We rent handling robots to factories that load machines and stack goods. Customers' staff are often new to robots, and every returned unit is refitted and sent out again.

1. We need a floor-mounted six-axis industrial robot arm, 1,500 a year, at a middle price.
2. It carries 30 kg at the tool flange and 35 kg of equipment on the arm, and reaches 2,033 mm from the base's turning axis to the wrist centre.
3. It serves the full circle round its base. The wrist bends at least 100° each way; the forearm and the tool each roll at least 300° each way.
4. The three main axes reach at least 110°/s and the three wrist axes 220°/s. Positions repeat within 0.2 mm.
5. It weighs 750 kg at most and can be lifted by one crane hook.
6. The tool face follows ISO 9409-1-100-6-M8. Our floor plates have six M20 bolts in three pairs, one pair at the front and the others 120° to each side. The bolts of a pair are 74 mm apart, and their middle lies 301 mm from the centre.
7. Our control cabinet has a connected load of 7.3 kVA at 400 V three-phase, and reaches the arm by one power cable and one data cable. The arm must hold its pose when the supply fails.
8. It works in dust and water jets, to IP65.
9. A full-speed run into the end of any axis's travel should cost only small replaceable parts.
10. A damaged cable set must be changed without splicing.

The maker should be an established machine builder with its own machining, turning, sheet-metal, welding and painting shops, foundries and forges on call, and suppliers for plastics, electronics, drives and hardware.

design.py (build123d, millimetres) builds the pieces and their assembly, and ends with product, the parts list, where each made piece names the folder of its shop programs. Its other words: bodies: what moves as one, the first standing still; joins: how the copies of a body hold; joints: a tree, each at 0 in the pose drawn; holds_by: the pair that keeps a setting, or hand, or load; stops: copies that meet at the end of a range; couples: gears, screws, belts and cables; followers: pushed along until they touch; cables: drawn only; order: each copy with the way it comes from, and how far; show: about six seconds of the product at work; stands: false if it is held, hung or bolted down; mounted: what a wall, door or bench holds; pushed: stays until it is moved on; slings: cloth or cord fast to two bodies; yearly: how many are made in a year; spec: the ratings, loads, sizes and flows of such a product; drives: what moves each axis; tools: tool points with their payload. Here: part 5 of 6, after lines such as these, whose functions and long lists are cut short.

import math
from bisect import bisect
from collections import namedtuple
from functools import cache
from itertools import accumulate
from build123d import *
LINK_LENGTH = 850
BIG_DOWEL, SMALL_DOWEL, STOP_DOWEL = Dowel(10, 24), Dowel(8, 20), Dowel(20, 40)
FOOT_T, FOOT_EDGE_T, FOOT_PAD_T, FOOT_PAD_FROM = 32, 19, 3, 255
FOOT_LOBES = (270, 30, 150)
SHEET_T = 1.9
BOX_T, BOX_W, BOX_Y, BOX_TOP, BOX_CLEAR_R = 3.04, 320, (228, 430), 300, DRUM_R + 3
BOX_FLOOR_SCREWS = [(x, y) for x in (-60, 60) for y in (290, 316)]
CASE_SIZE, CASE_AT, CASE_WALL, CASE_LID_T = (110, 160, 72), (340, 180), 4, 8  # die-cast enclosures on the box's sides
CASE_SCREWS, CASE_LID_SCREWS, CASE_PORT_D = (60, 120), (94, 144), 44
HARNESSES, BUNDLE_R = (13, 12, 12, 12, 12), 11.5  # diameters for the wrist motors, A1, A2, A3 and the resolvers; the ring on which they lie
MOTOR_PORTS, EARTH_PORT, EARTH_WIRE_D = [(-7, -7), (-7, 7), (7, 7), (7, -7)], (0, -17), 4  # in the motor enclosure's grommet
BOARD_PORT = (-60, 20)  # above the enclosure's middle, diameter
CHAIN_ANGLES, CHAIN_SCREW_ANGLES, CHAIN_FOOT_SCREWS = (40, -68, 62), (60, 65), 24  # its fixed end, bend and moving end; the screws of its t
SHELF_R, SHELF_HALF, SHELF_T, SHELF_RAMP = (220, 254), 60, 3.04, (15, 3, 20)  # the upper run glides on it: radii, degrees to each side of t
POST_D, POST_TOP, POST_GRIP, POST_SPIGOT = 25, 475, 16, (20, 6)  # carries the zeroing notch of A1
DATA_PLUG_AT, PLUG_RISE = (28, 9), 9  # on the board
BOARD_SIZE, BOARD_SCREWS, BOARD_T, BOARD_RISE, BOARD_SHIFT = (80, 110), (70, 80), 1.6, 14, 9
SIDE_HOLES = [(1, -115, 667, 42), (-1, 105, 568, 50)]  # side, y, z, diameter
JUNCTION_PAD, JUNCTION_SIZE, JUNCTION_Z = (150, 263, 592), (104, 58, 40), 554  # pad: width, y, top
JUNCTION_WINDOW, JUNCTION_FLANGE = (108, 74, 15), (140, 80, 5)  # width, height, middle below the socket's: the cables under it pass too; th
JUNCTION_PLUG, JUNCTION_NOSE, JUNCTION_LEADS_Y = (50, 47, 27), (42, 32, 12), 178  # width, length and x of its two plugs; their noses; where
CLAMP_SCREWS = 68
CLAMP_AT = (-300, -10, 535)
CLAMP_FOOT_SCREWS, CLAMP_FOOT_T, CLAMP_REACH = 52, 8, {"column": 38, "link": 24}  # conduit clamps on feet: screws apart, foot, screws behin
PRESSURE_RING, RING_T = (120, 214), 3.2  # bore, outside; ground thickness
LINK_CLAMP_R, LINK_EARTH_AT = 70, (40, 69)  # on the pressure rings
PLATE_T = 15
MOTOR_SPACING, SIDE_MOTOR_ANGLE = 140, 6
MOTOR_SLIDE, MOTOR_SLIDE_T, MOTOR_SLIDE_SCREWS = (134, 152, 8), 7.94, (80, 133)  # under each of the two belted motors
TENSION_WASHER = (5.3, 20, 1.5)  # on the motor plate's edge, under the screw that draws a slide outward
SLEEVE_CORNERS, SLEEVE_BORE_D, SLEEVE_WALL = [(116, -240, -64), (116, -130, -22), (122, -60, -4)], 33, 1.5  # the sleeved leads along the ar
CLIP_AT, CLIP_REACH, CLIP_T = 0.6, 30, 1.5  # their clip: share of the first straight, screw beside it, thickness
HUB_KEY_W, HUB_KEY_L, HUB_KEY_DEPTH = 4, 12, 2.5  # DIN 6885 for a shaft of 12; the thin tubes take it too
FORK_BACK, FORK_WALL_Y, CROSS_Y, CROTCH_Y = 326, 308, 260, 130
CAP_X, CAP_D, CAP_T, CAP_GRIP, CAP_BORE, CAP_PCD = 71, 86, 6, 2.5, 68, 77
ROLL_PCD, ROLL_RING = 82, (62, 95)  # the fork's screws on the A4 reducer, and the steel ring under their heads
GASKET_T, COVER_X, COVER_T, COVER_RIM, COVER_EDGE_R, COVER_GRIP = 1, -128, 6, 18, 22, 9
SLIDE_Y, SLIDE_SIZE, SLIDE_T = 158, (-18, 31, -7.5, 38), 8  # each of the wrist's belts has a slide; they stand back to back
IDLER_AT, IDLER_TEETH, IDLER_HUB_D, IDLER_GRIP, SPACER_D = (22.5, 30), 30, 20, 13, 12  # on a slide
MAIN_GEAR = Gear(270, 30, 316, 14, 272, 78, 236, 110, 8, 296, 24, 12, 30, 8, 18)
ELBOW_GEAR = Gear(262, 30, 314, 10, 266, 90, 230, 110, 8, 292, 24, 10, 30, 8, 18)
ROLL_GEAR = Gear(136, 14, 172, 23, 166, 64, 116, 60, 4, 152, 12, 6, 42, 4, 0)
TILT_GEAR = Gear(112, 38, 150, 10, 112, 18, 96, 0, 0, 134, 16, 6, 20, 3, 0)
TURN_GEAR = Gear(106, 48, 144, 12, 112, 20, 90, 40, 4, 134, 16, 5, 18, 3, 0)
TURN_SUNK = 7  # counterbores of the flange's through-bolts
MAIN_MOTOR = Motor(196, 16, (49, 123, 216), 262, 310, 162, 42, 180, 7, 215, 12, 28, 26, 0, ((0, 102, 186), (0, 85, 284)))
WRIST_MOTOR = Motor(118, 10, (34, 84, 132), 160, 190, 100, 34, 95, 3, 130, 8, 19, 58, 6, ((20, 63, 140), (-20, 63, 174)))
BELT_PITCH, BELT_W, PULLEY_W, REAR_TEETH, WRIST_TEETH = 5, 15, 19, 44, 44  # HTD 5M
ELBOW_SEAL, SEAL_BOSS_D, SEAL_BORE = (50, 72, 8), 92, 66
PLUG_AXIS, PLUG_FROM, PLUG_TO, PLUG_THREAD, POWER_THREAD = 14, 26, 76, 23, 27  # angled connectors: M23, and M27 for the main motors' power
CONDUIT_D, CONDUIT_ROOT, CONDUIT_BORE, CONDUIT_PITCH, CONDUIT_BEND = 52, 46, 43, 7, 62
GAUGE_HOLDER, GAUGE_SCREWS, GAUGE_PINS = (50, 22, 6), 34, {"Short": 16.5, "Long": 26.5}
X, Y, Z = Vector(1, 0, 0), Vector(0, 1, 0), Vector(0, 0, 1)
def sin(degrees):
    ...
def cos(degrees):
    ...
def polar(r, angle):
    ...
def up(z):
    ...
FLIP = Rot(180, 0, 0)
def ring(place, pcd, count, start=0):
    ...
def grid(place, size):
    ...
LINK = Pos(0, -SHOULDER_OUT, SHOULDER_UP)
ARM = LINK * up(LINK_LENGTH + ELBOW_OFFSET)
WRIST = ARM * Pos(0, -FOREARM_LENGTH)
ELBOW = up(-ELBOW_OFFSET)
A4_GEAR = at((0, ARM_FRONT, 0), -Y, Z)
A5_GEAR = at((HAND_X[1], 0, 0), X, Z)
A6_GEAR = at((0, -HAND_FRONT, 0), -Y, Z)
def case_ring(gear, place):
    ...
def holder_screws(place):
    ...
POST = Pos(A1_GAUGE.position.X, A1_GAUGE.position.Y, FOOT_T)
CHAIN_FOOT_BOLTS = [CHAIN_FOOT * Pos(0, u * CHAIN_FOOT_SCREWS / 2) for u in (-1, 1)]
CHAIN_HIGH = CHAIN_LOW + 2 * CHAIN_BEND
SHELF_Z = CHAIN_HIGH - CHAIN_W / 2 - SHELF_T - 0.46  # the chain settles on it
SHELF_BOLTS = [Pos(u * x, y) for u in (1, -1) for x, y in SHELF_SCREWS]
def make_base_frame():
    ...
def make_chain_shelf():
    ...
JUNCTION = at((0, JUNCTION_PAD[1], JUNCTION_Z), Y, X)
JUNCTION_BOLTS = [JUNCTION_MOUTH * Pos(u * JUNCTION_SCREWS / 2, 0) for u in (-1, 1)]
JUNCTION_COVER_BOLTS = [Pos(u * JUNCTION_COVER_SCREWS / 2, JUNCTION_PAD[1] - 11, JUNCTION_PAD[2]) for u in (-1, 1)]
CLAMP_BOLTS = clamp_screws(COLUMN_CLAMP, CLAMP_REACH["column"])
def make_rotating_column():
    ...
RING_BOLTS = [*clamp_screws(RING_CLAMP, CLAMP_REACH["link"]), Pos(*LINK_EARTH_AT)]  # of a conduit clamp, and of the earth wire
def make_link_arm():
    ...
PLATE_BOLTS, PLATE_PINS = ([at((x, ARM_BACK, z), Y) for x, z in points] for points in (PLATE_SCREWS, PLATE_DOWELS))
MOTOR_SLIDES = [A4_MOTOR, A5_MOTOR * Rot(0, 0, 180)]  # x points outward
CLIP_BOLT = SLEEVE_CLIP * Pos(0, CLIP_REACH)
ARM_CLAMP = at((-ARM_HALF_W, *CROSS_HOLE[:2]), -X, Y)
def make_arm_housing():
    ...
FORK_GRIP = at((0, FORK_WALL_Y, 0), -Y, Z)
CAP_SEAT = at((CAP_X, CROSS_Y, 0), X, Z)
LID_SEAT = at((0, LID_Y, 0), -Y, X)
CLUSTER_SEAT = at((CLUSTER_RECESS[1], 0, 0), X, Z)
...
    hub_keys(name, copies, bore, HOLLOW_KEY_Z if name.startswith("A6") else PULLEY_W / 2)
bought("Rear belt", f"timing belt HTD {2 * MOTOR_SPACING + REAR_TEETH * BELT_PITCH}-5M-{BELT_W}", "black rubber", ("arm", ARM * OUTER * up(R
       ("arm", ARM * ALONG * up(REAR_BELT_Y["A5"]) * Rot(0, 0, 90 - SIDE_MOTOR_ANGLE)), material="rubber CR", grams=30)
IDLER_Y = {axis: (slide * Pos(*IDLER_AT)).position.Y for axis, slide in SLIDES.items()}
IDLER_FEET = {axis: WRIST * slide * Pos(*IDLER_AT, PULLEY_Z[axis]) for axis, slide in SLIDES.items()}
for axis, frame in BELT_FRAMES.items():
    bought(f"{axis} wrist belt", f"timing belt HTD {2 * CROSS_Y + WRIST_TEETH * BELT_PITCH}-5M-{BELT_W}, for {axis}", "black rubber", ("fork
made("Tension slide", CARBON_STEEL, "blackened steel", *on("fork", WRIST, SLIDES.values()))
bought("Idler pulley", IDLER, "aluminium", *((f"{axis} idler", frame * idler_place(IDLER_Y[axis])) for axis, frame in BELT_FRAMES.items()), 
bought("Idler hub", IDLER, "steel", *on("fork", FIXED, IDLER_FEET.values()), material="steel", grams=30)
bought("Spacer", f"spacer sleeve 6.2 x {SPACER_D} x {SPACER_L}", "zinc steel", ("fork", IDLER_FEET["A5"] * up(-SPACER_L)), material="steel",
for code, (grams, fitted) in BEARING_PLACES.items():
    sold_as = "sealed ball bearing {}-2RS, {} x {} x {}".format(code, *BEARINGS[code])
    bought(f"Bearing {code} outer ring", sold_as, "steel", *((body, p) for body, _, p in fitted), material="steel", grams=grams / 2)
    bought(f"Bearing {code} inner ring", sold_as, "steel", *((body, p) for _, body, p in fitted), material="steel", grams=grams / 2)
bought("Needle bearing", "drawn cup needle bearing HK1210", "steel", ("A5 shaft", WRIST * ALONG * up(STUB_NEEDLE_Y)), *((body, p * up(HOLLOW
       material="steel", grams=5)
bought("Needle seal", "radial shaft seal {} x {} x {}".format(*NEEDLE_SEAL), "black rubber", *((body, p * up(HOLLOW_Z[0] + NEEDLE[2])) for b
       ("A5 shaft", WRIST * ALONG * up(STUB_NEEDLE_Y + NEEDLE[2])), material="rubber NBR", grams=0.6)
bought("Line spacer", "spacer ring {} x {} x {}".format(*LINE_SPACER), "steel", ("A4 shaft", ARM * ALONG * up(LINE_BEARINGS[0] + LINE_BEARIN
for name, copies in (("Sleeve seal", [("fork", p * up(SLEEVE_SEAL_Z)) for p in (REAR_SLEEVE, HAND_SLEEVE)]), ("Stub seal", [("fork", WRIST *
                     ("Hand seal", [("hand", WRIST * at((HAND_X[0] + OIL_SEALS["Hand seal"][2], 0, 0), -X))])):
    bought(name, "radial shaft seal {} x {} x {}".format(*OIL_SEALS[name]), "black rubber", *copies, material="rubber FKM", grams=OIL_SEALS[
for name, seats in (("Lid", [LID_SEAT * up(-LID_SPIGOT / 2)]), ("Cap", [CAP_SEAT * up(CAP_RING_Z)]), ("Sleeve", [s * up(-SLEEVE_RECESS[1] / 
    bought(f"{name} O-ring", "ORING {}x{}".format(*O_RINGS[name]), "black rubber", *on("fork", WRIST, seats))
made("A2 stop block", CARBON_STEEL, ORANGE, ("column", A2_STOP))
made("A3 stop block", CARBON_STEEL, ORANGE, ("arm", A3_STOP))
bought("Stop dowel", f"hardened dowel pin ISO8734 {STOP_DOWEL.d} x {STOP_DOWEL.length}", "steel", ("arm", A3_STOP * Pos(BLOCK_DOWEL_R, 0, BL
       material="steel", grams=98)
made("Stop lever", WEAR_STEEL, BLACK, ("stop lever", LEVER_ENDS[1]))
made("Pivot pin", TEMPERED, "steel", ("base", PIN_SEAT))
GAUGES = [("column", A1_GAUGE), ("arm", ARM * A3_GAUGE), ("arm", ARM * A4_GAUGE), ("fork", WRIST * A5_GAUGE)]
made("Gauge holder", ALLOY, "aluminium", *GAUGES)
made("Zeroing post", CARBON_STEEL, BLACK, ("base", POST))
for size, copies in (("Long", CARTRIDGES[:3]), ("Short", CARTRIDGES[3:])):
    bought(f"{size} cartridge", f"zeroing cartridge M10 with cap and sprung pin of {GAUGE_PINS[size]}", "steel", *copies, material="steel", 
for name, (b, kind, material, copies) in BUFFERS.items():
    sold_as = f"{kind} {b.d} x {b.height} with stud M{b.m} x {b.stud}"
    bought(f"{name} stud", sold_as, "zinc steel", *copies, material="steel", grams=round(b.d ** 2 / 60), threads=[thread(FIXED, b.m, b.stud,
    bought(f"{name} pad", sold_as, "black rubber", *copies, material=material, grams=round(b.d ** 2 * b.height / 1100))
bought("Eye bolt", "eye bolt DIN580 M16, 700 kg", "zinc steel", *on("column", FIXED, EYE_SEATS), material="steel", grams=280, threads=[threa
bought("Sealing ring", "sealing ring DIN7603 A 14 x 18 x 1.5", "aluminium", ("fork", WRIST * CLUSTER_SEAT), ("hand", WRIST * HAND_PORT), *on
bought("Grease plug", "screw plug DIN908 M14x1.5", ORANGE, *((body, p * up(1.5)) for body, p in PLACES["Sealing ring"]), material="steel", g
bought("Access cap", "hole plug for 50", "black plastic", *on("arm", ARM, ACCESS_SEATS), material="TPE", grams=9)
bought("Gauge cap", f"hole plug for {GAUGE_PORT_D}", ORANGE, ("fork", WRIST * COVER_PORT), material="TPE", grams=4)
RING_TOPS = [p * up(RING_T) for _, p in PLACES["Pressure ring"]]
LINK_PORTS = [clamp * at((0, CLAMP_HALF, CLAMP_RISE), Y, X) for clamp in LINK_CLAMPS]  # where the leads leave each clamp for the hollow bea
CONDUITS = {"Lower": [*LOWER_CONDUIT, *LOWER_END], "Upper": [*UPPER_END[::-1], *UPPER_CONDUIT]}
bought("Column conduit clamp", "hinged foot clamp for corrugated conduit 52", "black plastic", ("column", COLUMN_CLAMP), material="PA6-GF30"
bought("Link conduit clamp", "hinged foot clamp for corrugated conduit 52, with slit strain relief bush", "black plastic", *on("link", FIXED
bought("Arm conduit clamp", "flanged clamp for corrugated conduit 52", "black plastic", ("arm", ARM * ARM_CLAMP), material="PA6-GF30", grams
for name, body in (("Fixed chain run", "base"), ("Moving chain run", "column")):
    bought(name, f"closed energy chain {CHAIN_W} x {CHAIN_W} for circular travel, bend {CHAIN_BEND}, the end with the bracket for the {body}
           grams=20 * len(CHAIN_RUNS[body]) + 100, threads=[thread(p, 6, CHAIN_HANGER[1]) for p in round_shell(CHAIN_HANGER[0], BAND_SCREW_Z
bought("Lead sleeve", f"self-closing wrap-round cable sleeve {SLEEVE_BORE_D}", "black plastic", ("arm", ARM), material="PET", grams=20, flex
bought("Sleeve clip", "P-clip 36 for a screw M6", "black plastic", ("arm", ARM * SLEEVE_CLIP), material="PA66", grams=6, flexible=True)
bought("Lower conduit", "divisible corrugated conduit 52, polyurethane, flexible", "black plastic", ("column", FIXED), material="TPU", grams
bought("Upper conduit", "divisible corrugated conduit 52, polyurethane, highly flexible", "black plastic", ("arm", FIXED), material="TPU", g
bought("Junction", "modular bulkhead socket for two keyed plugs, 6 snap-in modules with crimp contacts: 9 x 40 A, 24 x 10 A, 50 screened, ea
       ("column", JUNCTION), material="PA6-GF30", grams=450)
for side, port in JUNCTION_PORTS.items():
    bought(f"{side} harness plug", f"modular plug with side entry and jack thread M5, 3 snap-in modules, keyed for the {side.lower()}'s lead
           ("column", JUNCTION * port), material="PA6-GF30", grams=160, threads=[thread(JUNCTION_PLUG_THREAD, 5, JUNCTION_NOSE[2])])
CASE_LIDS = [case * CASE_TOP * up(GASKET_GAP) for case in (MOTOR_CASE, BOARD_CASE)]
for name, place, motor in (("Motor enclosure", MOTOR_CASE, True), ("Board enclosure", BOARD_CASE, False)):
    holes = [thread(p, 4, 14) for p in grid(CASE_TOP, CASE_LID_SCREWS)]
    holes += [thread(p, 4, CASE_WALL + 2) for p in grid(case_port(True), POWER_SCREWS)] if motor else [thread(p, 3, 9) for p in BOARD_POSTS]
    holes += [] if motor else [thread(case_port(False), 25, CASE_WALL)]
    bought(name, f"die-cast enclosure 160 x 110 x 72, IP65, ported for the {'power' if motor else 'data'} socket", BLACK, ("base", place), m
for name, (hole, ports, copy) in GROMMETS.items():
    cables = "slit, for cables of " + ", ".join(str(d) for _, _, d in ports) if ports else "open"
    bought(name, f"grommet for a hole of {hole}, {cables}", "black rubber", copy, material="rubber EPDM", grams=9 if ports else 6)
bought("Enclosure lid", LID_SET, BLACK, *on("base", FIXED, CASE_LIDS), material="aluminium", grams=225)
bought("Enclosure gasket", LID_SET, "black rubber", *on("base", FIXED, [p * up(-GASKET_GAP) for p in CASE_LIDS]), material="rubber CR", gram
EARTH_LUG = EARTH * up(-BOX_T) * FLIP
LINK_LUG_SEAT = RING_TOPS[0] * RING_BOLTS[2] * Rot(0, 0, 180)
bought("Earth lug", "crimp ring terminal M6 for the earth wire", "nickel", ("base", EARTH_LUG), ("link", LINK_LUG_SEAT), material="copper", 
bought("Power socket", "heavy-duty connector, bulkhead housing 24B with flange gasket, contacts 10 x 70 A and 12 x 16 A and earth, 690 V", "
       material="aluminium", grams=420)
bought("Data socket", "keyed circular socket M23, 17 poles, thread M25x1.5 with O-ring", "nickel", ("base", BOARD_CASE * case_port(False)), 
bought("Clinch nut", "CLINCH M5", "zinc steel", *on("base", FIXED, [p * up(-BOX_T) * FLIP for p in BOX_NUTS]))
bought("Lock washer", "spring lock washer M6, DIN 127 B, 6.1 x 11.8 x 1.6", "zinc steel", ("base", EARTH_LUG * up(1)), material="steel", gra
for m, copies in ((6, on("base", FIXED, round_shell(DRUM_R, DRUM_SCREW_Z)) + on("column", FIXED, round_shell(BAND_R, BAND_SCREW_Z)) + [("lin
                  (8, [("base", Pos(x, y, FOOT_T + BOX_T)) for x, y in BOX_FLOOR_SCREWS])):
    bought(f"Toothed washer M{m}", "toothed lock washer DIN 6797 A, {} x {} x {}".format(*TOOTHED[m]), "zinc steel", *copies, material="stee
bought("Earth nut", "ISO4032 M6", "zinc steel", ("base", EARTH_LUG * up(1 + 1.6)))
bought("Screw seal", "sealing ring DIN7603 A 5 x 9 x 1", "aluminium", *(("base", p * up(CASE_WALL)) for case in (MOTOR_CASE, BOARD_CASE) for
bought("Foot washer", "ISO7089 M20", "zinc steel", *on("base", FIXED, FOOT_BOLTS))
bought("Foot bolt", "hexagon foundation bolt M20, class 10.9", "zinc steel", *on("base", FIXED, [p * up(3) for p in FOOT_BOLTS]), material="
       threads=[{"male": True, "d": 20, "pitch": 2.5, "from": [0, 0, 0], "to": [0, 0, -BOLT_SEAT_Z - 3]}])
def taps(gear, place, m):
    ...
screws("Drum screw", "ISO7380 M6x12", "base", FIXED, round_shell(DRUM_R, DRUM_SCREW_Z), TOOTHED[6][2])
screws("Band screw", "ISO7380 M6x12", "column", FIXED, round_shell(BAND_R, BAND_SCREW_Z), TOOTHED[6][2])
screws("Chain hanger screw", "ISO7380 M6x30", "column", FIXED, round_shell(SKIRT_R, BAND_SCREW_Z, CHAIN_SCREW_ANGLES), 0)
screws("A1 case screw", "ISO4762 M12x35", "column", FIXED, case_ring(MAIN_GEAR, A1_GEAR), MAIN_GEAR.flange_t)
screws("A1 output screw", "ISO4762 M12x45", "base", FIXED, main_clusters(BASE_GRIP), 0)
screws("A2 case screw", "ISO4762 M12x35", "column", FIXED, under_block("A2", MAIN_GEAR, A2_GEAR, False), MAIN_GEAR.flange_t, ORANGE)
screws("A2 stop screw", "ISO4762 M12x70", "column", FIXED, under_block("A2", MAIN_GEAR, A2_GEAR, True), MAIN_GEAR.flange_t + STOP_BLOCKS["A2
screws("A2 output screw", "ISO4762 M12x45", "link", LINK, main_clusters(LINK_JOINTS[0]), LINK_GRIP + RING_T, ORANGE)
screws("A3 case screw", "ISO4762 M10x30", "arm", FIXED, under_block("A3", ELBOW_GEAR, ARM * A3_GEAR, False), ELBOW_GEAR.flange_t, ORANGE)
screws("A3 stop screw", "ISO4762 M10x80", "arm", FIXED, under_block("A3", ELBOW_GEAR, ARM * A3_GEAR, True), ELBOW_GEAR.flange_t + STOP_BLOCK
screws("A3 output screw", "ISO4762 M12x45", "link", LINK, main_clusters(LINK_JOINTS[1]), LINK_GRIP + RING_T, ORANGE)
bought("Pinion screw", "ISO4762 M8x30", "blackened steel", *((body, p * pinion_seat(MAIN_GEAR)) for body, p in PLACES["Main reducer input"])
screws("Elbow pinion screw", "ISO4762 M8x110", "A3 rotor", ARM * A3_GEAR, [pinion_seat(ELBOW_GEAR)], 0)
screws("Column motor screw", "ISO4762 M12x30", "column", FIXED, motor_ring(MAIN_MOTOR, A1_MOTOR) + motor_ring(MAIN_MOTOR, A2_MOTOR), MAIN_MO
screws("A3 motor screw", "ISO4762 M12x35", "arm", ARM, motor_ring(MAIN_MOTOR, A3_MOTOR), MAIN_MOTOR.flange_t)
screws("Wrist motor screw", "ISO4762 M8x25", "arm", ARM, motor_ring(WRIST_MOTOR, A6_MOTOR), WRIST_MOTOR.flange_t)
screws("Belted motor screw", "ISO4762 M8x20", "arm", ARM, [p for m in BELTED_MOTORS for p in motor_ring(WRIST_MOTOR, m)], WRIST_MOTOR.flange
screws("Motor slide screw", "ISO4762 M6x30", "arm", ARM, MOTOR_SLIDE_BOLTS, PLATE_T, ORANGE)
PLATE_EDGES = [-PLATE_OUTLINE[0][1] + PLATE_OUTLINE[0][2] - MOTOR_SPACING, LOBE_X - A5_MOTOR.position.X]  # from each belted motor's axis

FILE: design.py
bought("Tension washer", "wide washer {} x {} x {}".format(*TENSION_WASHER), ORANGE, *on("arm", ARM, [s * TENSION_BOLT * up(edge - MOTOR_SLIDE[0] / 2) for s, edge in zip(MOTOR_SLIDES, PLATE_EDGES)]),
       material="steel", grams=5)
screws("Tension screw", "ISO4762 M5x16", "arm", FIXED, [p for _, p in PLACES["Tension washer"]], TENSION_WASHER[2], ORANGE)
screws("Plate screw", "ISO4762 M6x30", "arm", ARM, PLATE_BOLTS, PLATE_T, ORANGE)
screws("A4 case screw", "ISO4762 M6x70", "arm", ARM, case_ring(ROLL_GEAR, A4_GEAR), case_grip(ROLL_GEAR), ORANGE)
screws("A4 output screw", "ISO4762 M8x35", "fork", WRIST, taps(ROLL_GEAR, FORK_GRIP, 8), RING_T)
screws("A5 case screw", "ISO4762 M6x20", "hand", WRIST, case_ring(TILT_GEAR, A5_GEAR), TILT_GEAR.flange_t, ORANGE)
screws("A5 outer output screw", "ISO4762 M8x30", "fork", WRIST, taps(TILT_GEAR, CLUSTER_SEAT, 8), 0, ORANGE)
screws("A5 inner output screw", "ISO4762 M6x30", "fork", WRIST, taps(TILT_GEAR, CLUSTER_SEAT, 6), 0, ORANGE)
screws("A6 case screw", "ISO4762 M5x20", "hand", WRIST, case_ring(TURN_GEAR, A6_GEAR), TURN_GEAR.flange_t, ORANGE)
screws("Flange screw", "ISO4762 M6x70", "flange", WRIST, [p * FLIP for p in taps(TURN_GEAR, A6_GEAR * up(TURN_SUNK - TURN_GEAR.sunk), 6)], 0)
screws("Rear sleeve screw", "ISO10642 M5x14", "fork", REAR_SLEEVE, SLEEVE_BOLTS, 0)
screws("Hand sleeve screw", "ISO10642 M5x14", "fork", HAND_SLEEVE, SLEEVE_BOLTS, 0)
screws("Cap screw", "ISO4762 M4x10", "fork", WRIST, ring(CAP_SEAT, CAP_PCD, 3), CAP_GRIP, ORANGE)
screws("Fork lid screw", "ISO4762 M4x14", "fork", WRIST * LID_SEAT, LID_BOLTS, 0, ORANGE)
screws("Cover screw", "ISO4762 M5x20", "fork", WRIST, cover_screws(), GASKET_GAP + COVER_GRIP, ORANGE)
bought("Holder screw", "ISO4762 M5x14", "zinc steel", *(c for body, p in GAUGES for c in on(body, p, holder_screws(up(GAUGE_HOLDER[2])))))
screws("Slide screw", "ISO4762 M5x16", "fork", WRIST, SLIDE_BOLTS, SLIDE_T)
screws("A5 idler screw", "ISO4762 M6x40", "fork", FIXED, [IDLER_FEET["A5"]], IDLER_GRIP)
screws("A6 idler screw", "ISO4762 M6x20", "fork", FIXED, [IDLER_FEET["A6"]], IDLER_GRIP)
screws("Post screw", "ISO4762 M12x30", "base", FIXED, [POST * FLIP], POST_GRIP)
screws("Chain foot screw", "ISO4762 M6x16", "base", FIXED, CHAIN_FOOT_BOLTS, 6)
screws("Junction screw", "ISO4762 M6x16", "column", FIXED, JUNCTION_BOLTS, JUNCTION_FLANGE[2])
screws("Harness plug screw", "ISO4762 M5x60", "column", JUNCTION, [Pos(u * JUNCTION_PLUG[2], 0) for u in (-1, 1)], JUNCTION_FLANGE[2], "zinc steel")
screws("Shelf screw", "ISO4762 M6x12", "base", up(SHELF_Z), SHELF_BOLTS, SHELF_T)
screws("Junction cover screw", "ISO7380 M6x12", "column", FIXED, JUNCTION_COVER_BOLTS, SHEET_T, "zinc steel")
screws("Column clamp screw", "ISO4762 M6x16", "column", FIXED, CLAMP_BOLTS, CLAMP_FOOT_T)
screws("Link clamp screw", "ISO4762 M6x20", "link", FIXED, [top * p for top in RING_TOPS for p in RING_BOLTS[:2]], CLAMP_FOOT_T)
screws("Link earth screw", "ISO4762 M6x16", "link", FIXED, [LINK_LUG_SEAT], 1 + TOOTHED[6][2], "zinc steel")
screws("Clip screw", "ISO4762 M6x12", "arm", ARM, [CLIP_BOLT], CLIP_T, "zinc steel")
screws("Arm clamp screw", "ISO4762 M5x14", "arm", ARM, ring(ARM_CLAMP, CLAMP_SCREWS, 2), 5)
screws("Box floor screw", "ISO4762 M8x16", "base", FIXED, [Pos(x, y, FOOT_T) for x, y in BOX_FLOOR_SCREWS], BOX_T + TOOTHED[8][2], "zinc steel")
screws("Box lid screw", "ISO4762 M5x10", "base", FIXED, BOX_LID_BOLTS, BOX_T)
screws("Earth screw", "ISO4762 M6x12", "base", FIXED, [EARTH], 0, "zinc steel")
screws("Enclosure screw", "ISO4762 M5x12", "base", FIXED, [p for _, p in PLACES["Screw seal"]], 1, "zinc steel")
screws("Enclosure lid screw", "ISO4762 M4x14", "base", FIXED, [p for lid in CASE_LIDS for p in grid(lid, CASE_LID_SCREWS)], 4, "zinc steel")
screws("Power socket screw", "ISO4762 M4x8", "base", MOTOR_CASE, grid(case_port(True), POWER_SCREWS), 4, "zinc steel")
screws("Board screw", "ISO4762 M3x8", "base", BOARD_CASE, BOARD_POSTS, BOARD_T, "zinc steel")


def places(name):
    return [place for _, place in PLACES[name]]


def screw(name):
    return make_screw(PIECES[name]["bought"])


# ================================================================ order of assembly
def copies(name, *numbers):
    return [f"{name}-{k}" for k in numbers or range(1, len(PLACES[name]) + 1)]


def way_of(place):
    return [round(v, 6) for v in (place * up(1)).position - place.position]


def put(names, way, travel):
    return {"put": [names] if isinstance(names, str) else names, "from": way_of(way) if isinstance(way, Location) else list(way), "travel": travel}


def driven(name, *numbers, travel=100):
    """Steps for screws and the like, each along its own axis."""
    ways = {}
    for k in numbers or range(1, len(PLACES[name]) + 1):
        ways.setdefault(tuple(way_of(PLACES[name][k - 1][1])), []).append(f"{name}-{k}")
    return [put(names, way, travel) for way, names in ways.items()]


def unit(prefix, k=1):
    """All the parts of one copy of a bought unit."""
    sold_as = next(piece["bought"] for name, piece in PIECES.items() if name.startswith(prefix))
    parts = [name for name, piece in PIECES.items() if piece.get("bought") == sold_as]
    count = min(len(PLACES[name]) for name in parts)
    return [c for name in parts for c in copies(name)[(k - 1) * len(PLACES[name]) // count:k * len(PLACES[name]) // count]]


def without_pinion(prefix, k=1):
    return [c for c in unit(prefix, k) if "input" not in c]


def hub(copy, way, travel):
    """The key goes into its shaft, the gear or pulley over it, then its set screw."""
    k = HUB_KEYS.get(copy)
    key = [{"put": [f"Hub key-{k}"], "path": [[3 * v for v in way_of(places("Hub key")[k - 1] * Rot(0, 90, 0))], list(way * travel)]}] if k else []
    return [*key, put(copy, way, travel), *driven(*SET_SCREWS[copy], travel=30)]


def group(name, first, *steps):
    return {"group": name, "steps": [{"put": [first] if isinstance(first, str) else first}, *steps]}


def gauge(k):
    return [*driven("Gauge holder", k), *driven("Holder screw", 2 * k - 1, 2 * k), *(driven("Long cartridge", k) if k < 4 else driven("Short cartridge", 1))]


def buffer(name, k):
    return put(unit(name, k), places(f"{name} stud")[k - 1], 40)


def belt(copy):
    return {"put": [copy], "in_place": "wound"}  # an endless belt is hooked over its flanged pulley, and the plain one slips into it


def grease_plug(k):
    return [*driven("Sealing ring", k), *driven("Grease plug", k)]


def sleeve_unit(k):
    """The outer bearing is pressed on to the shaft and then, by its outer ring, into the sleeve; the inner one goes in last, by both rings at once."""
    return [group(f"hollow shaft {k}", f"Hollow shaft-{k}", put(f"Needle seal-{k}", X, 30), put(f"Needle bearing-{k + 1}", X, 20), put(unit("Bearing 6205", 2 * k), X, 80)),
            group(f"sleeve {k}", f"Bearing sleeve-{k}", put(f"Sleeve seal-{k}", -X, 30), put(f"@hollow shaft {k}", -X, 70), put(unit("Bearing 6205", 2 * k - 1), X, 50),
                  put(f"A6 wheel shim-{k}", X, 30), *hub(f"A6 bevel wheel-{k}", X, 30), put(f"Sleeve O-ring-{k}", X, 70))]


def wrist_belt(axis, k, travel):
    """Both pulleys and the belt, then its idler; the slide has gone in backed off."""
    return [*hub(f"{axis} wrist pulley-1", -X, travel), *hub(f"{axis} cross pulley-1", -X, travel), belt(f"{axis} wrist belt-1"), put(unit("Idler", k), -X, travel), *driven(f"{axis} idler screw")]


def outward(name, k):
    """Comes in over the foot, then drops into its hole."""
    return {"put": copies(name, 2 * k + 1, 2 * k + 2), "path": [[0, 0, 40], [150 * cos(FOOT_LOBES[k]), 150 * sin(FOOT_LOBES[k]), 0]]}


ORDER = [
    *(group(f"A{k} motor", unit("Main motor", k), *driven("Main reducer input", k), *driven("Pinion screw", k)) for k in (1, 2)),
    group("A3 motor", unit("Main motor", 3), *driven("Elbow reducer input"), *driven("Elbow pinion screw", travel=130)),
    group("lower conduit", "Column conduit clamp-1", put("Lower conduit-1", -Y, 60), put("Link conduit clamp-1", Z, 30)),
    group("upper conduit", "Upper conduit-1", put("Link conduit clamp-2", -Z, 30)),

    group("column", "Rotating column-1",
          put(without_pinion("Main reducer", 1), -Z, 100), *driven("A1 case screw"), *driven("Port plug", 1, 2, 3, 8, 9, travel=20), *driven("Column grommet"),
          put("Moving chain run-1", -Z, 100), *driven("Chain hanger screw"),
          put("Drum band-1", -Z, 60), put("Band back-1", Y, 120), *driven("Toothed washer M6", *range(8, 15)), *driven("Band screw"),
          put(without_pinion("Main reducer", 2), -X, 300), *driven("A2 case screw"), put("A2 stop block-1", -X, 200), *driven("A2 stop screw"),
          *driven("Port plug", 4, 5, travel=20), *driven("Short cartridge", 2),
          put("@A1 motor", Z, 520), put("@A2 motor", X, 400), *driven("Column motor screw", travel=480), buffer("Shoulder buffer", 1), buffer("Shoulder buffer", 2),
          *driven("Eye bolt"), *gauge(1), put("Junction-1", Y, 160), *driven("Junction screw"),
          *({"put": [f"{side} harness plug-1"], "path": [[0, -52, 0], [0, 0, 124], [0, 200, 100]]} for side in JUNCTION_PORTS), *driven("Harness plug screw"), put("Junction cover-1", Z, 120), *driven("Junction cover screw")),
    *(group(f"A{k + 3} motor", unit("Wrist motor", k), put(f"Motor slide-{k}", -Y, 70), *driven("Belted motor screw", *range(4 * k - 3, 4 * k + 1), travel=240), *hub(f"Motor pulley-{k}", -Y, 70)) for k in (1, 2)),
    group("link", "Link arm-1", *driven("Output dowel", 2, 3, travel=30)),
    group("outer shaft", "Outer drive shaft-1", put(unit("Bearing 6910"), Y, 70), put(unit("Bearing 6806", 2), -Y, 60), put("Line spacer-1", -Y, 60), put(unit("Bearing 6806", 1), -Y, 60)),
    group("middle shaft", "Middle drive shaft-1", put("Spline bush-1", -Y, 40)),
    group("A6 motor", "Inner drive shaft-1", put("Shaft head-1", -Y, 50), put(unit("Wrist motor", 3), Y, 70), *driven("Set screw M4x3", travel=20)),
    group("arm", "Arm housing-1",
          put("Elbow seal-1", -X, 60), put(without_pinion("Elbow reducer"), -X, 150), *driven("A3 case screw"), *driven("Stop dowel"),
          put("Arm conduit clamp-1", -X, 130), *driven("Arm clamp screw", travel=130), put("A3 stop block-1", -X, 100), *driven("A3 stop screw"), buffer("Stop buffer", 1), buffer("Stop buffer", 2),
          *driven("Port plug", 6, 7, 10, travel=20), put("@A3 motor", X, 300), *driven("A3 motor screw", travel=340), put(unit("Roll reducer"), -Y, 70), *driven("A4 case screw"),
          put("Stub seal-1", -Y, 20), put("@outer shaft", Y, 610), *hub("Outer shaft pulley-1", Y, 80), belt("Rear belt-1"),
          put("@middle shaft", Y, 580), *hub("Middle shaft pulley-1", Y, 40), belt("Rear belt-2"), put(unit("Bearing 6807"), Y, 20),
          *driven("Plate dowel"), *driven("Plate diamond pin"), put("Motor plate-1", Y, 30), *driven("Plate screw"),
          put("@A4 motor", Y, 70), put("@A5 motor", Y, 70), *driven("Tension washer", travel=30), *driven("Tension screw", travel=30),  # each goes on shifted inward, and is then drawn out until its belt is taut
          *driven("Motor slide screw", travel=240),
          put("@A6 motor", Y, 560), *driven("Wrist motor screw", travel=240),
          *driven("Access cap", travel=30), *driven("Arm grommet"), put("Lead sleeve-1", X, 60), put("Sleeve clip-1", X, 60), *driven("Clip screw"),
          *gauge(2), *gauge(3)),
    group("middle stub", "Middle stub shaft-1", put("Needle bearing-1", Y, 20), put("Needle seal-3", Y, 20)),
    group("inner stub", "Inner stub shaft-1", put("Circlip-1", -Y, 30), put(unit("Bearing 6801"), -Y, 30), put("Pinion shim-1", -Y, 30), *hub("A6 bevel pinion-1", -Y, 30)),
    group("fork", "Wrist fork-1", *driven("Wrist dowel", 1, travel=30), put(unit("Bearing 6905"), Y, 30), put("@middle stub", Y, 50), put("Fork pressure ring-1", -Y, 420), put("A5 pinion shim-1", -Y, 420),
          *hub("A5 bevel pinion-1", -Y, 420), *driven("Port plug", 11, travel=20), put("@inner stub", -Y, 640)),
    *sleeve_unit(1), *sleeve_unit(2),
    group("cross shaft", "Cross shaft-1", *hub("A5 bevel wheel-1", X, 60), put("Pinion shim-3", X, 20), put(unit("Bearing 6201"), X, 20)),
    group("tilt shaft", "Tilt shaft-1", put("Circlip-2", -X, 40), put(unit("Bearing 6001", 2), -X, 40)),
    group("bearing cap", "Bearing cap-1", put("Cap O-ring-1", -X, 20)),
    group("fork lid", "Fork lid-1", put("Lid O-ring-1", Y, 20)),
    group("flange", "Tool flange-1", *driven("Wrist dowel", 2, travel=30)),
    group("A6 drive", unit("Turn reducer"), put("@flange", -Y, 20), *driven("Flange screw"), put("Pinion shim-2", Y, 30), *hub("A6 bevel pinion-2", Y, 30)),
    group("hand", "Hand-1", put(unit("Bearing 6812"), -X, 30), put("Hand seal-1", -X, 20), put(unit("Tilt reducer"), X, 60), *driven("A5 case screw"), put("@A6 drive", -Y, 130), *driven("A6 case screw"), *grease_plug(2)),
    group("box", "Connection box-1", *driven("Clinch nut", travel=20), *driven("Earth screw"), *driven("Earth lug", 1), *driven("Lock washer"), *driven("Earth nut")),
    {"put": ["Base frame-1"]}, *driven("Output dowel", 1, travel=30), buffer("Lever buffer", 1), buffer("Lever buffer", 2), put("Stop lever-1", Y, 80), *driven("Pivot pin"),
    *({"put": names, "path": [[0, 0, rise], [*polar(400, -35), 0]]} for names, rise in ((["Fixed chain run-1"], 25), (copies("Chain foot screw"), 60))), put("Chain shelf-1", Y, 200), *driven("Shelf screw"),
    put("Drum-1", Z, 400), put("Drum back-1", Y, 120), *driven("Toothed washer M6", *range(1, 8)), *driven("Drum screw"), *driven("Zeroing post"), *driven("Post screw"),
    put("@column", Z, 100), *driven("A1 output screw", travel=420), put("@link", -X, 300), *driven("Pressure ring", 1, travel=260), *driven("A2 output screw", travel=260),
    *driven("Earth lug", 2, travel=260), *driven("Toothed washer M6", 15, travel=260), *driven("Link earth screw", travel=260),
    put("@arm", X, 140), *driven("Pressure ring", 2, travel=240), *driven("A3 output screw", travel=240),
    put("@fork", -Y, 240), *driven("A4 output screw", travel=420),  # the splines find their way one after the other, while the pinions are rocked by hand
    put("@sleeve 1", -X, 110), *driven("Rear sleeve screw"), put("@cross shaft", X, 260), put(unit("Bearing 6001", 1), -X, 40), put("@bearing cap", X, 80), *driven("Cap screw"),
    put("@fork lid", -Y, 240), *driven("Fork lid screw"), *grease_plug(3), *grease_plug(4), buffer("Wrist buffer", 1), buffer("Wrist buffer", 2),
    put("@hand", -Y, 180), *driven("Centring bush"), put("@sleeve 2", -X, 110), *driven("Hand sleeve screw"),  # both sides centre the hand before its screws are tightened
    *driven("A5 outer output screw"), *driven("A5 inner output screw"), *grease_plug(1), put("@tilt shaft", -X, 200),
    *driven("Tension slide"), *driven("Slide screw"), *wrist_belt("A6", 2, 60), *driven("Spacer"), *wrist_belt("A5", 1, 40), *gauge(4),
    put("Cover gasket-1", -X, 40), put("Belt cover-1", -X, 40), *driven("Cover screw"), *driven("Gauge cap", travel=30),
    put("@box", Y, 150), *driven("Toothed washer M8", travel=280), *driven("Box floor screw", travel=280), put("Motor enclosure-1", X, 100), put("Board enclosure-1", -X, 100),
    *driven("Screw seal"), *driven("Enclosure screw"), *driven("Motor grommet"), *driven("Board grommet"),
    *driven("Power socket"), *driven("Power socket screw"), *driven("Data socket"), put("Resolver board-1", -X, 60), *driven("Board screw"),
    put(unit("Enclosure lid", 1), X, 100), put(unit("Enclosure lid", 2), -X, 100), *driven("Enclosure lid screw"), put("Box lid-1", Y, 220), *driven("Box lid screw"),
    put("@lower conduit", -X, 240), *driven("Column clamp screw"), put("@upper conduit", -X, 300), *driven("Link clamp screw", travel=240),
    *driven("Power plug", travel=20), *driven("Motor plug", 3, travel=20), *driven("Resolver plug", 1, 2, 3, 6, travel=20),
    {"put": copies("Motor plug", 1, 2) + copies("Resolver plug", 4, 5), "path": [[0, -16, 0], [300, 0, 0]]},
    *(outward(name, k) for name in ("Foot washer", "Foot bolt") for k in range(3))]

# ================================================================ motion
SHOULDER_AT, ELBOW_AT, WRIST_AT = list(LINK.position), list((ARM * ELBOW).position), list(WRIST.position)
CROSS_AT = list((WRIST * Pos(0, CROSS_Y)).position)


def hinge(name, on_body, moves, point, axis, *travel):
    return {"name": name, "type": "hinge", "on": on_body, "moves": moves, "at": list(point), "axis": list(axis), **({"range": list(travel)} if travel else {})}


def shaft(name, on_body, point, axis):
    return hinge(name, on_body, name, point, axis)


def reduced(follows, axis, ratio, reducer, k=1):
    return {"follows": follows, "drive": axis, "ratio": ratio, "between": [f"{reducer} reducer input-{k}", f"{reducer} reducer output-{k}"], "unit": True}


def servo(axis, motor, k, rated, peak, speed, **words):
    return {"joint": axis, "by": [f"{motor} motor stator-{k}", f"{motor} motor rotor-{k}"], "rated": rated, "peak": peak, "speed": speed, "brake": True, **words}


BODIES = {"base": []}
for name, fitted in PLACES.items():
    for k, (body, _) in enumerate(fitted, 1):
        BODIES.setdefault(body, []).append(f"{name}-{k}")

PRESSED = [("Bearing 6910 inner ring-1", "Outer drive shaft-1"), ("Bearing 6807 inner ring-1", "Middle drive shaft-1"), ("Bearing 6905 inner ring-1", "Middle stub shaft-1"),
           ("Needle bearing-1", "Middle stub shaft-1"), ("Spline bush-1", "Middle drive shaft-1"), ("Shaft head-1", "Inner drive shaft-1"), ("Centring bush-1", "Wrist fork-1"), ("Pivot pin-1", "Base frame-1"),
           ("Bearing 6201 inner ring-1", "Cross shaft-1"), ("Bearing 6801 inner ring-1", "Inner stub shaft-1"), *zip(copies("Bearing 6001 inner ring"), ("Cross shaft-1", "Tilt shaft-1")),
           ("Needle seal-3", "Middle stub shaft-1"), ("Stub seal-1", "Roll reducer output-1"), ("Hand seal-1", "Hand-1"),
           ("Elbow seal-1", "Arm housing-1"), ("Access cap-1", "Arm housing-1"), ("Access cap-2", "Arm housing-1"), ("Arm grommet-1", "Arm housing-1"), ("Gauge cap-1", "Belt cover-1"),
           ("Motor grommet-1", "Motor enclosure-1"), ("Board grommet-1", "Board enclosure-1"), ("Column grommet-1", "Rotating column-1")]
PRESSED += [(nut, "Connection box-1") for nut in copies("Clinch nut")]
DOWELLED = {"Output dowel": ["Base frame-1", "Link arm-1", "Link arm-1"], "Wrist dowel": ["Wrist fork-1", "Tool flange-1"],
            "Plate dowel": ["Arm housing-1"], "Plate diamond pin": ["Arm housing-1"], "Stop dowel": ["Arm housing-1"]}  # m6 in H7
PRESSED += [pair for name, hosts in DOWELLED.items() for pair in zip(copies(name), hosts)]
for k in (1, 2):
    PRESSED += [(c, f"Bearing sleeve-{k}") for c in copies("Bearing 6205 outer ring", 2 * k - 1, 2 * k) + copies("Sleeve seal", k)]
    PRESSED += [(c, f"Hollow shaft-{k}") for c in copies("Bearing 6205 inner ring", 2 * k - 1, 2 * k) + copies("Needle bearing", k + 1) + copies("Needle seal", k)]
BONDED = [("Bearing 6910 outer ring-1", "Arm housing-1"), ("Bearing 6807 outer ring-1", "Motor plate-1"), ("Bearing 6905 outer ring-1", "Wrist fork-1"), ("Bearing 6201 outer ring-1", "Bearing cap-1"),
          ("Bearing 6801 outer ring-1", "Middle stub shaft-1"), *zip(copies("Bearing 6001 outer ring"), copies("Hollow shaft")), *((c, "Outer drive shaft-1") for c in copies("Bearing 6806 outer ring")),
          ("Bearing 6812 outer ring-1", "Hand-1"), ("A6 bevel wheel-1", "Hollow shaft-1"), ("A6 bevel wheel-2", "Hollow shaft-2")]  # with retaining compound
CLAMPED = [("Lower conduit-1", "Column conduit clamp-1"), ("Upper conduit-1", "Arm conduit clamp-1"), ("Lead sleeve-1", "Sleeve clip-1")]


# ================================================================ cables
POWER_D, WRIST_POWER_D, RESOLVER_D = HARNESSES[1], 9, 7
BEND = 3.5  # radius of a bend, in diameters
EARTH_COLOUR = "#9bb41e plastic"


def marks(corners, radius):
    """Points and directions along a way with rounded corners."""
    edges = bent(corners, radius)
    return [(e @ t, e % t) for e in edges for t in ((0, 0.5) if e.geom_type == GeomType.CIRCLE else (0,) if e.length > 4 else ())] + [(edges[-1] @ 1, edges[-1] % 1)]


def run(body, corners, radius):
    return [[body, list(p), list(way)] for p, way in marks(corners, radius)]


def cable(d, through, finish="black rubber"):
    return {"d": d, "finish": finish, "through": through}


def point(frame, *local):
    return (frame * Pos(*local)).position


def into_plug(k, straight):
    """The last two corners of a way that ends in a motor's plug."""
    plug = SOCKETS[k - 1][1] * PLUG
    return [point(plug, 0, 0, PLUG_TO + straight), point(plug, 0, 0, PLUG_TO)]


def in_lane(stations, lane):
    return [[body, list((f * lane).position), way_of(f)] for body, f in stations]

MOUTH = CHAIN_RUNS["base"][0] * up(-CHAIN_GRIP)
TO_BOX = frames([(p, -way) for p, way in marks([MOUTH.position, point(MOUTH, 0, 0, -36), (0, 208, 124), (0, 262, 138)], 55)], point(MOUTH, 1, 0, 0) - MOUTH.position)
TO_JUNCTION = round_tube(bent([unrolled(CHAIN_ANGLES[2], CHAIN_HIGH), unrolled(90, CHAIN_HIGH), unrolled(90, JUNCTION_Z - JUNCTION_SIZE[2] / 2)], 55))
A1_STATIONS = [("base", f) for f in TO_BOX[::-1] + CHAIN_RUNS["base"]] + [("column", f) for f in CHAIN_RUNS["column"][1:] + TO_JUNCTION[1:]]


def a1_harness(k, start, through=()):
    """From an enclosure through the drum's window, the energy chain and the column's disc to the junction."""
    lane, d = CHAIN_LANES[k]
    window, first = (point(TO_BOX[-1] * lane, 0, 0, z) for z in (-16, 0))
    return cable(d, [*through, *run("base", [*start, (window.X, start[-1].Y, start[-1].Z), window, first], BEND * d)[:-1], *in_lane(A1_STATIONS, lane)])


def from_power_socket(x, y, height):
    """The first two corners of a way from the socket's insert to a port of the grommet."""
    return [point(MOTOR_CASE, CASE_SIZE[0] / 2 - INSERT_DEPTH, y, height), point(MOTOR_CASE, x, y, height)]


def board_bow():
    """The resolver harness stands in a bow between its plug and the grommet, so that it can be plugged in from above."""
    r = BEND * HARNESSES[-1]
    top = BOARD_CASE * Pos(0, BOARD_PORT[0] + r, CASE_WALL + r - 2)
    plug = point(BOARD, 0, -20, BOARD_T + PLUG_RISE)
    return [["base", list(plug), list(Vector(-1, 0, -1).normalized())], ["base", list(top.position), [0, 0, -1]]]


JUNCTION_SIDE = JUNCTION_PLUG[2] + JUNCTION_PLUG[0] / 2
HOLE_Y, HOLE_Z = SIDE_HOLES[1][1:3]
HARNESS = [  # the middle of the bundle, from its plug at the junction to the side of the arm
    ("column", [(-JUNCTION_SIDE, JUNCTION_LEADS_Y, JUNCTION_Z), (-92, JUNCTION_LEADS_Y, JUNCTION_Z), (-150, HOLE_Y, HOLE_Z), (CLAMP_AT[0], HOLE_Y, HOLE_Z), (CLAMP_AT[0], 28, CLAMP_AT[2]), *CONDUITS["Lower"][1:]]),
    ("link", [LINK_PORTS[0].position, point(LINK_PORTS[0], 0, 0, 80), point(LINK, -275, 0, LINK_LENGTH / 2), point(LINK_PORTS[1], 0, 0, 80), LINK_PORTS[1].position]),
    ("arm", [*CONDUITS["Upper"][:-1], *(point(ARM, *c) for c in SLEEVE_CORNERS)])]
HARNESS_MARKS = [(body, mark) for body, corners in HARNESS for mark in marks(corners, CONDUIT_BEND - 10)]
HARNESS_FRAMES = list(zip([body for body, _ in HARNESS_MARKS], frames([mark for _, mark in HARNESS_MARKS])))
ARM_LEADS = [  # plug, diameter, x between the A3 motor and the lobe, further corners on the arm
    (5, POWER_D, 166, [(190, 150, -105), (241, 200, -150)]), (6, RESOLVER_D, 177, [(215, 140, -98), (339, 185, -140)]),
    (12, RESOLVER_D, 130, [(125, 135, -100), (104, 200, -112), (70, 227, -80), (70, 227, 70), (-20, 227, 77)]), (10, RESOLVER_D, 152, [(156, 135, -86), (159, 215, -84)]),
    (7, WRIST_POWER_D, 112, [(104, 130, -92), (90, 205, -160)]), (11, WRIST_POWER_D, 102, [(96, 135, -98), (94, 205, -104), (70, 242, -70), (70, 225, 46)]),
    (8, RESOLVER_D, 121, [(116, 135, -92), (94, 215, -120)]), (9, WRIST_POWER_D, 140, [(134, 135, -88), (119, 205, -88)])]


def bundle_lane(k):
    """The A3 power lead lies in the middle, the other leads and the link arm's earth wire round it."""
    return Rot(0, 0, k * 360 / len(ARM_LEADS)) * Pos(BUNDLE_R if k else 0, 0)


def arm_lead(k):
    plug, d, x, corners = ARM_LEADS[k]
    last = HARNESS_FRAMES[-1][1] * bundle_lane(k)
    tail = [last.position, point(last, 0, 0, 16), point(ARM, x, 40, -2), *(point(ARM, *c) for c in corners), *into_plug(plug, (BEND + 0.6) * d)]
    return cable(d, in_lane(HARNESS_FRAMES, bundle_lane(k)) + run("arm", tail, BEND * d)[1:])


def link_earth():
    """With the bundle as far as the lower clamp, and back beside that to its own screw."""
    stations, lane = HARNESS_FRAMES[:[body for body, _ in HARNESS_FRAMES].index("link") + 1], bundle_lane(len(ARM_LEADS)) * Pos((WRIST_POWER_D - EARTH_WIRE_D) / 2, 0)
    last, lug = stations[-1][1] * lane, LINK_LUG_SEAT * Pos(*LUG_END)
    tail = [last.position, point(last, 0, 0, 18), point(RING_TOPS[0], -LINK_CLAMP_R - CLAMP_HALF - 18, 48, CLAMP_RISE), point(lug, 32, 8, 30), point(lug, 12, 0, 0), lug.position]
    return cable(EARTH_WIRE_D, in_lane(stations, lane) + run("link", tail, BEND * EARTH_WIRE_D)[1:], EARTH_COLOUR)


def column_lead(plug, d, y, z, corners, bow=()):
    """From their plug at the junction to a motor of the column; outside the casting it hangs in a bow through points with their directions."""
    if not bow:
        return cable(d, run("column", [(JUNCTION_SIDE, y, z), *corners, *into_plug(plug, (BEND + 0.6) * d)], BEND * d))
    before, end = into_plug(plug, d)
    hanging = [["column", list(p), list(Vector(way).normalized())] for p, way in [*bow, (end, end - before)]]
    return cable(d, run("column", [(JUNCTION_SIDE, y, z), *corners], BEND * d) + hanging)


# Rails: 400 V three-phase from the cabinet's six servo drivers (A1 to A3: 17 A, 42 A peak, the drivers' limit; A4 to A6: 4 A, 12 A peak) and 24 V 6 A for the brakes
# come in at the power socket: nine contacts of 70 A, eleven of 16 A, and earth. A1, A2 and A3 each have a lead of their own, 4 x 4 + 2 x 1 mm2 (three phases, earth,
# brake pair; 23 A when grouped at 40 C), and a plug of 45 A. One harness of 12 x 1 mm2 takes A4 to A6 as far as the junction; three leads go on from its plug.
# There are three looms without a splice, each tested before it is fitted and changed alone: the base's ends in the junction, the column's and the arm's in a plug each.
# They are threaded from the junction's window and the well: the motors' plugs one after the other, the base's cables before their contacts are snapped into the power socket.
# The socket's earth goes to the box's own stud, through the power leads to each motor and the casting that it is screwed to, and by a wire of its own to the link arm;
# toothed washers pass it on to the base frame, the drum and the band.
# 24 V 0.5 A and the serial link come in at the data socket and feed the resolver board, which excites the six resolvers with 4 V at 8 kHz and reads them and their
# temperature sensors, each by a twisted and screened pair, through the resolver harness and the thin leads. Fuses and stop buttons are the cabinet's: drivers off, brakes closed.
CABLES = [
    *(a1_harness(k, from_power_socket(*port, case_port(True).position.Z - port[0])) for k, port in enumerate(MOTOR_PORTS)),
    a1_harness(len(MOTOR_PORTS), [point(BOARD_CASE, 0, BOARD_PORT[0], CASE_WALL - 2)], board_bow()),
    cable(EARTH_WIRE_D, run("base", [*from_power_socket(*EARTH_PORT, 30), *(point(MOTOR_CASE, EARTH_PORT[0], y, -35) for y in (EARTH_PORT[1], -60)), *(point(EARTH_LUG * Pos(*LUG_END), x, 0, 0) for x in (20, 0))],
                            BEND * EARTH_WIRE_D), EARTH_COLOUR),
    link_earth(),
    cable(5, run("base", [point(BOARD_CASE * case_port(False), 0, 0, -8), point(BOARD, *DATA_PLUG_AT, case_port(False).position.Z - BOARD_RISE), point(BOARD, *DATA_PLUG_AT, BOARD_T + 5)], 18.5), "grey rubber"),
    column_lead(1, POWER_D, 170, 564, [(112, 170, 564), (116, 116, 620)]), column_lead(2, RESOLVER_D, 186, 562, [(88, 186, 562), (90, 135, 625), (105, 99, 740)]),
    column_lead(3, POWER_D, 170, 545, [(118, 170, 545), (165, 90, 565), (150, -115, 660), (228, -121, 666)], [((332, -165, 780), (0.2, -0.4, 1)), ((305, -222, 890), (-0.6, -0.6, 0.7))]),
    column_lead(4, RESOLVER_D, 186, 542, [(122, 186, 542), (180, 90, 555), (165, -104, 655), (228, -104, 666)], [((345, -150, 745), (0.5, -0.5, 1)), ((358, -230, 870), (-0.2, -0.8, 0.8))]),
    *(arm_lead(k) for k in range(len(ARM_LEADS)))]

if __name__ == "__main__":
    assembly = Compound(children=[
        places("Base frame")[0] * make_base_frame(),  # Base frame-1
        places("Drum")[0] * make_drum("front"),  # Drum-1
        places("Drum back")[0] * make_drum("back"),  # Drum back-1
        places("Chain shelf")[0] * make_chain_shelf(),  # Chain shelf-1
        places("Connection box")[0] * make_connection_box(),  # Connection box-1
        places("Box lid")[0] * make_box_lid(),  # Box lid-1
        places("Resolver board")[0] * make_resolver_board(),  # Resolver board-1
        places("Rotating column")[0] * make_rotating_column(),  # Rotating column-1
        places("Drum band")[0] * make_drum_band("front"),  # Drum band-1
        places("Band back")[0] * make_drum_band("back"),  # Band back-1
        places("Junction cover")[0] * make_junction_cover(),  # Junction cover-1
        places("Link arm")[0] * make_link_arm(),  # Link arm-1
        *[place * make_pressure_ring(PRESSURE_RING, RING_HOLES) for place in places("Pressure ring")],  # Pressure ring
        places("Fork pressure ring")[0] * make_pressure_ring(ROLL_RING, ROLL_RING_HOLES),  # Fork pressure ring-1
        places("Arm housing")[0] * make_arm_housing(),  # Arm housing-1
        places("Motor plate")[0] * make_motor_plate(),  # Motor plate-1
        *[place * make_motor_slide() for place in places("Motor slide")],  # Motor slide
        places("Wrist fork")[0] * make_wrist_fork(),  # Wrist fork-1
        places("Belt cover")[0] * make_belt_cover(),  # Belt cover-1
        places("Cover gasket")[0] * make_cover_gasket(),  # Cover gasket-1
        places("Fork lid")[0] * make_fork_lid(),  # Fork lid-1
        places("Centring bush")[0] * make_centring_bush(),  # Centring bush-1
        places("Bearing cap")[0] * make_bearing_cap(),  # Bearing cap-1
        places("Hand")[0] * make_hand(),  # Hand-1
        places("Tool flange")[0] * make_tool_flange(),  # Tool flange-1
        *[place * make_gear_case(MAIN_GEAR) for place in places("Main reducer case")],  # Main reducer case
        *[place * make_gear_output(MAIN_GEAR) for place in places("Main reducer output")],  # Main reducer output
        *[place * make_gear_disc(MAIN_GEAR) for place in places("Main reducer disc")],  # Main reducer disc
        *[place * make_gear_crank(MAIN_GEAR) for place in places("Main reducer crank")],  # Main reducer crank
        *[place * make_gear_balls(MAIN_GEAR) for place in places("Main reducer balls")],  # Main reducer balls
        *[place * make_gear_input(MAIN_GEAR) for place in places("Main reducer input")],  # Main reducer input
        *[place * make_gear_seal(MAIN_GEAR) for place in places("Main reducer seal")],  # Main reducer seal
        *[place * make_gear_o_ring(MAIN_GEAR) for place in places("Main reducer O-ring")],  # Main reducer O-ring
        places("Elbow reducer case")[0] * make_gear_case(ELBOW_GEAR),  # Elbow reducer case-1
        places("Elbow reducer output")[0] * make_gear_output(ELBOW_GEAR),  # Elbow reducer output-1
        *[place * make_gear_disc(ELBOW_GEAR) for place in places("Elbow reducer disc")],  # Elbow reducer disc
        *[place * make_gear_crank(ELBOW_GEAR) for place in places("Elbow reducer crank")],  # Elbow reducer crank
        *[place * make_gear_balls(ELBOW_GEAR) for place in places("Elbow reducer balls")],  # Elbow reducer balls
        places("Elbow reducer input")[0] * make_gear_input(ELBOW_GEAR),  # Elbow reducer input-1
        places("Elbow reducer seal")[0] * make_gear_seal(ELBOW_GEAR),  # Elbow reducer seal-1
        places("Elbow reducer O-ring")[0] * make_gear_o_ring(ELBOW_GEAR),  # Elbow reducer O-ring-1
        places("Roll reducer case")[0] * make_gear_case(ROLL_GEAR),  # Roll reducer case-1
        places("Roll reducer output")[0] * make_gear_output(ROLL_GEAR),  # Roll reducer output-1
        *[place * make_gear_disc(ROLL_GEAR) for place in places("Roll reducer disc")],  # Roll reducer disc
        *[place * make_gear_balls(ROLL_GEAR) for place in places("Roll reducer balls")],  # Roll reducer balls
        places("Roll reducer input")[0] * make_gear_input(ROLL_GEAR),  # Roll reducer input-1
        places("Roll reducer seal")[0] * make_gear_seal(ROLL_GEAR),  # Roll reducer seal-1
        places("Roll reducer O-ring")[0] * make_gear_o_ring(ROLL_GEAR),  # Roll reducer O-ring-1
        places("Tilt reducer case")[0] * make_gear_case(TILT_GEAR),  # Tilt reducer case-1
        places("Tilt reducer output")[0] * make_gear_output(TILT_GEAR),  # Tilt reducer output-1
        *[place * make_gear_disc(TILT_GEAR) for place in places("Tilt reducer disc")],  # Tilt reducer disc
        *[place * make_gear_balls(TILT_GEAR) for place in places("Tilt reducer balls")],  # Tilt reducer balls
        places("Tilt reducer input")[0] * make_gear_input(TILT_GEAR),  # Tilt reducer input-1
        places("Tilt reducer seal")[0] * make_gear_seal(TILT_GEAR),  # Tilt reducer seal-1
        places("Tilt reducer O-ring")[0] * make_gear_o_ring(TILT_GEAR),  # Tilt reducer O-ring-1
        places("Turn reducer case")[0] * make_gear_case(TURN_GEAR),  # Turn reducer case-1
        places("Turn reducer output")[0] * make_gear_output(TURN_GEAR),  # Turn reducer output-1
        *[place * make_gear_disc(TURN_GEAR) for place in places("Turn reducer disc")],  # Turn reducer disc
        *[place * make_gear_balls(TURN_GEAR) for place in places("Turn reducer balls")],  # Turn reducer balls
        places("Turn reducer input")[0] * make_gear_input(TURN_GEAR),  # Turn reducer input-1
        places("Turn reducer seal")[0] * make_gear_seal(TURN_GEAR),  # Turn reducer seal-1
        places("Turn reducer O-ring")[0] * make_gear_o_ring(TURN_GEAR),  # Turn reducer O-ring-1
        *[place * make_diamond_pin(BIG_DOWEL) for place in places("Output dowel")],  # Output dowel
        *[place * make_diamond_pin(SMALL_DOWEL) for place in places("Wrist dowel")],  # Wrist dowel
        places("Plate dowel")[0] * make_dowel(SMALL_DOWEL),  # Plate dowel-1
        places("Plate diamond pin")[0] * make_diamond_pin(SMALL_DOWEL),  # Plate diamond pin-1
        *[place * make_port_plug() for place in places("Port plug")],  # Port plug
        *[place * make_motor_housing(MAIN_MOTOR) for place in places("Main motor housing")],  # Main motor housing
        *[place * make_motor_stator(MAIN_MOTOR) for place in places("Main motor stator")],  # Main motor stator
        *[place * make_motor_rotor(MAIN_MOTOR) for place in places("Main motor rotor")],  # Main motor rotor
        *[place * make_motor_brake(MAIN_MOTOR) for place in places("Main motor brake")],  # Main motor brake
        *[place * make_motor_resolver(MAIN_MOTOR) for place in places("Main motor resolver")],  # Main motor resolver
        *[place * make_motor_bearing(MAIN_MOTOR) for place in places("Main motor bearing")],  # Main motor bearing
        *[place * make_motor_seal(MAIN_MOTOR) for place in places("Main motor seal")],  # Main motor seal
        *[place * make_motor_socket(PLUG_THREAD, "signal") for place in places("Main motor socket")],  # Main motor socket
        *[place * make_motor_socket(POWER_THREAD, "power") for place in places("Main motor power socket")],  # Main motor power socket
        *[place * make_motor_housing(WRIST_MOTOR) for place in places("Wrist motor housing")],  # Wrist motor housing
        *[place * make_motor_stator(WRIST_MOTOR) for place in places("Wrist motor stator")],  # Wrist motor stator
        *[place * make_motor_rotor(WRIST_MOTOR) for place in places("Wrist motor rotor")],  # Wrist motor rotor
        *[place * make_motor_brake(WRIST_MOTOR) for place in places("Wrist motor brake")],  # Wrist motor brake
        *[place * make_motor_resolver(WRIST_MOTOR) for place in places("Wrist motor resolver")],  # Wrist motor resolver
        *[place * make_motor_bearing(WRIST_MOTOR) for place in places("Wrist motor bearing")],  # Wrist motor bearing
        *[place * make_motor_socket(PLUG_THREAD, "signal") for place in places("Wrist motor socket")],  # Wrist motor socket
        *[place * make_motor_socket(PLUG_THREAD, "power") for place in places("Wrist motor power socket")],  # Wrist motor power socket
        *[place * make_motor_plug(POWER_THREAD, "power") for place in places("Power plug")],  # Power plug
        *[place * make_motor_plug(PLUG_THREAD, "power") for place in places("Motor plug")],  # Motor plug
        *[place * make_motor_plug(PLUG_THREAD, "signal") for place in places("Resolver plug")],  # Resolver plug
        places("Elbow seal")[0] * make_lip_seal(*ELBOW_SEAL),  # Elbow seal-1
        places("Outer drive shaft")[0] * make_drive_shaft("A4"),  # Outer drive shaft-1
        places("Middle drive shaft")[0] * make_drive_shaft("A5"),  # Middle drive shaft-1
        places("Inner drive shaft")[0] * make_drive_shaft("A6"),  # Inner drive shaft-1
        places("Set screw M4x3")[0] * screw("Set screw M4x3"),  # Set screw M4x3-1
        places("Middle stub shaft")[0] * make_middle_stub_shaft(),  # Middle stub shaft-1
        places("Inner stub shaft")[0] * make_ground_shaft("stub"),  # Inner stub shaft-1
        places("Spline bush")[0] * make_spline_bush("A5"),  # Spline bush-1
        places("Shaft head")[0] * make_spline_bush("A6"),  # Shaft head-1
        places("Cross shaft")[0] * make_ground_shaft("cross"),  # Cross shaft-1
        places("Tilt shaft")[0] * make_ground_shaft("tilt"),  # Tilt shaft-1
        *[place * make_hollow_shaft() for place in places("Hollow shaft")],  # Hollow shaft
        *[place * make_bearing_sleeve() for place in places("Bearing sleeve")],  # Bearing sleeve
        *[place * make_key(HUB_KEY_W, HUB_KEY_L) for place in places("Hub key")],  # Hub key
        *[place * make_circlip() for place in places("Circlip")],  # Circlip
        *[place * make_shim("Pinion shim") for place in places("Pinion shim")],  # Pinion shim
        places("A5 pinion shim")[0] * make_shim("A5 pinion shim"),  # A5 pinion shim-1
        *[place * make_shim("A6 wheel shim") for place in places("A6 wheel shim")],  # A6 wheel shim
        *[place * screw("Set screw M4x5") for place in places("Set screw M4x5")],  # Set screw M4x5
        places("A5 bevel pinion")[0] * make_mitre_gear(*MITRES["A5 bevel pinion"][:-1]),  # A5 bevel pinion-1
        *[place * screw("Set screw M4x12") for place in places("Set screw M4x12")],  # Set screw M4x12
        places("A5 bevel wheel")[0] * make_mitre_gear(*MITRES["A5 bevel wheel"][:-1]),  # A5 bevel wheel-1
        *[place * screw("Set screw M4x8") for place in places("Set screw M4x8")],  # Set screw M4x8
        *[place * make_mitre_gear(*MITRES["A6 bevel pinion"][:-1]) for place in places("A6 bevel pinion")],  # A6 bevel pinion
        *[place * make_mitre_gear(*MITRES["A6 bevel wheel"][:-1]) for place in places("A6 bevel wheel")],  # A6 bevel wheel
        *[place * make_pulley(*PULLEYS["Motor pulley"][0]) for place in places("Motor pulley")],  # Motor pulley
        places("Outer shaft pulley")[0] * make_pulley(*PULLEYS["Outer shaft pulley"][0]),  # Outer shaft pulley-1
        places("Middle shaft pulley")[0] * make_pulley(*PULLEYS["Middle shaft pulley"][0]),  # Middle shaft pulley-1
        places("A5 cross pulley")[0] * make_pulley(*PULLEYS["A5 cross pulley"][0]),  # A5 cross pulley-1
        places("A5 wrist pulley")[0] * make_pulley(*PULLEYS["A5 wrist pulley"][0]),  # A5 wrist pulley-1
        places("A6 cross pulley")[0] * make_pulley(*PULLEYS["A6 cross pulley"][0]),  # A6 cross pulley-1
        places("A6 wrist pulley")[0] * make_pulley(*PULLEYS["A6 wrist pulley"][0]),  # A6 wrist pulley-1
        *[place * make_belt(REAR_TEETH, MOTOR_SPACING) for place in places("Rear belt")],  # Rear belt
        places("A5 wrist belt")[0] * make_belt(WRIST_TEETH, CROSS_Y, IDLER_Y["A5"]),  # A5 wrist belt-1
        places("A6 wrist belt")[0] * make_belt(WRIST_TEETH, CROSS_Y, IDLER_Y["A6"]),  # A6 wrist belt-1
        *[place * make_tension_slide() for place in places("Tension slide")],  # Tension slide
        *[place * make_idler_pulley() for place in places("Idler pulley")],  # Idler pulley
        *[place * make_idler_hub() for place in places("Idler hub")],  # Idler hub
        places("Spacer")[0] * make_spacer(6.2, SPACER_D, SPACER_L),  # Spacer-1
        places("Bearing 6910 outer ring")[0] * make_bearing_ring("6910", False),  # Bearing 6910 outer ring-1
        places("Bearing 6910 inner ring")[0] * make_bearing_ring("6910", True),  # Bearing 6910 inner ring-1
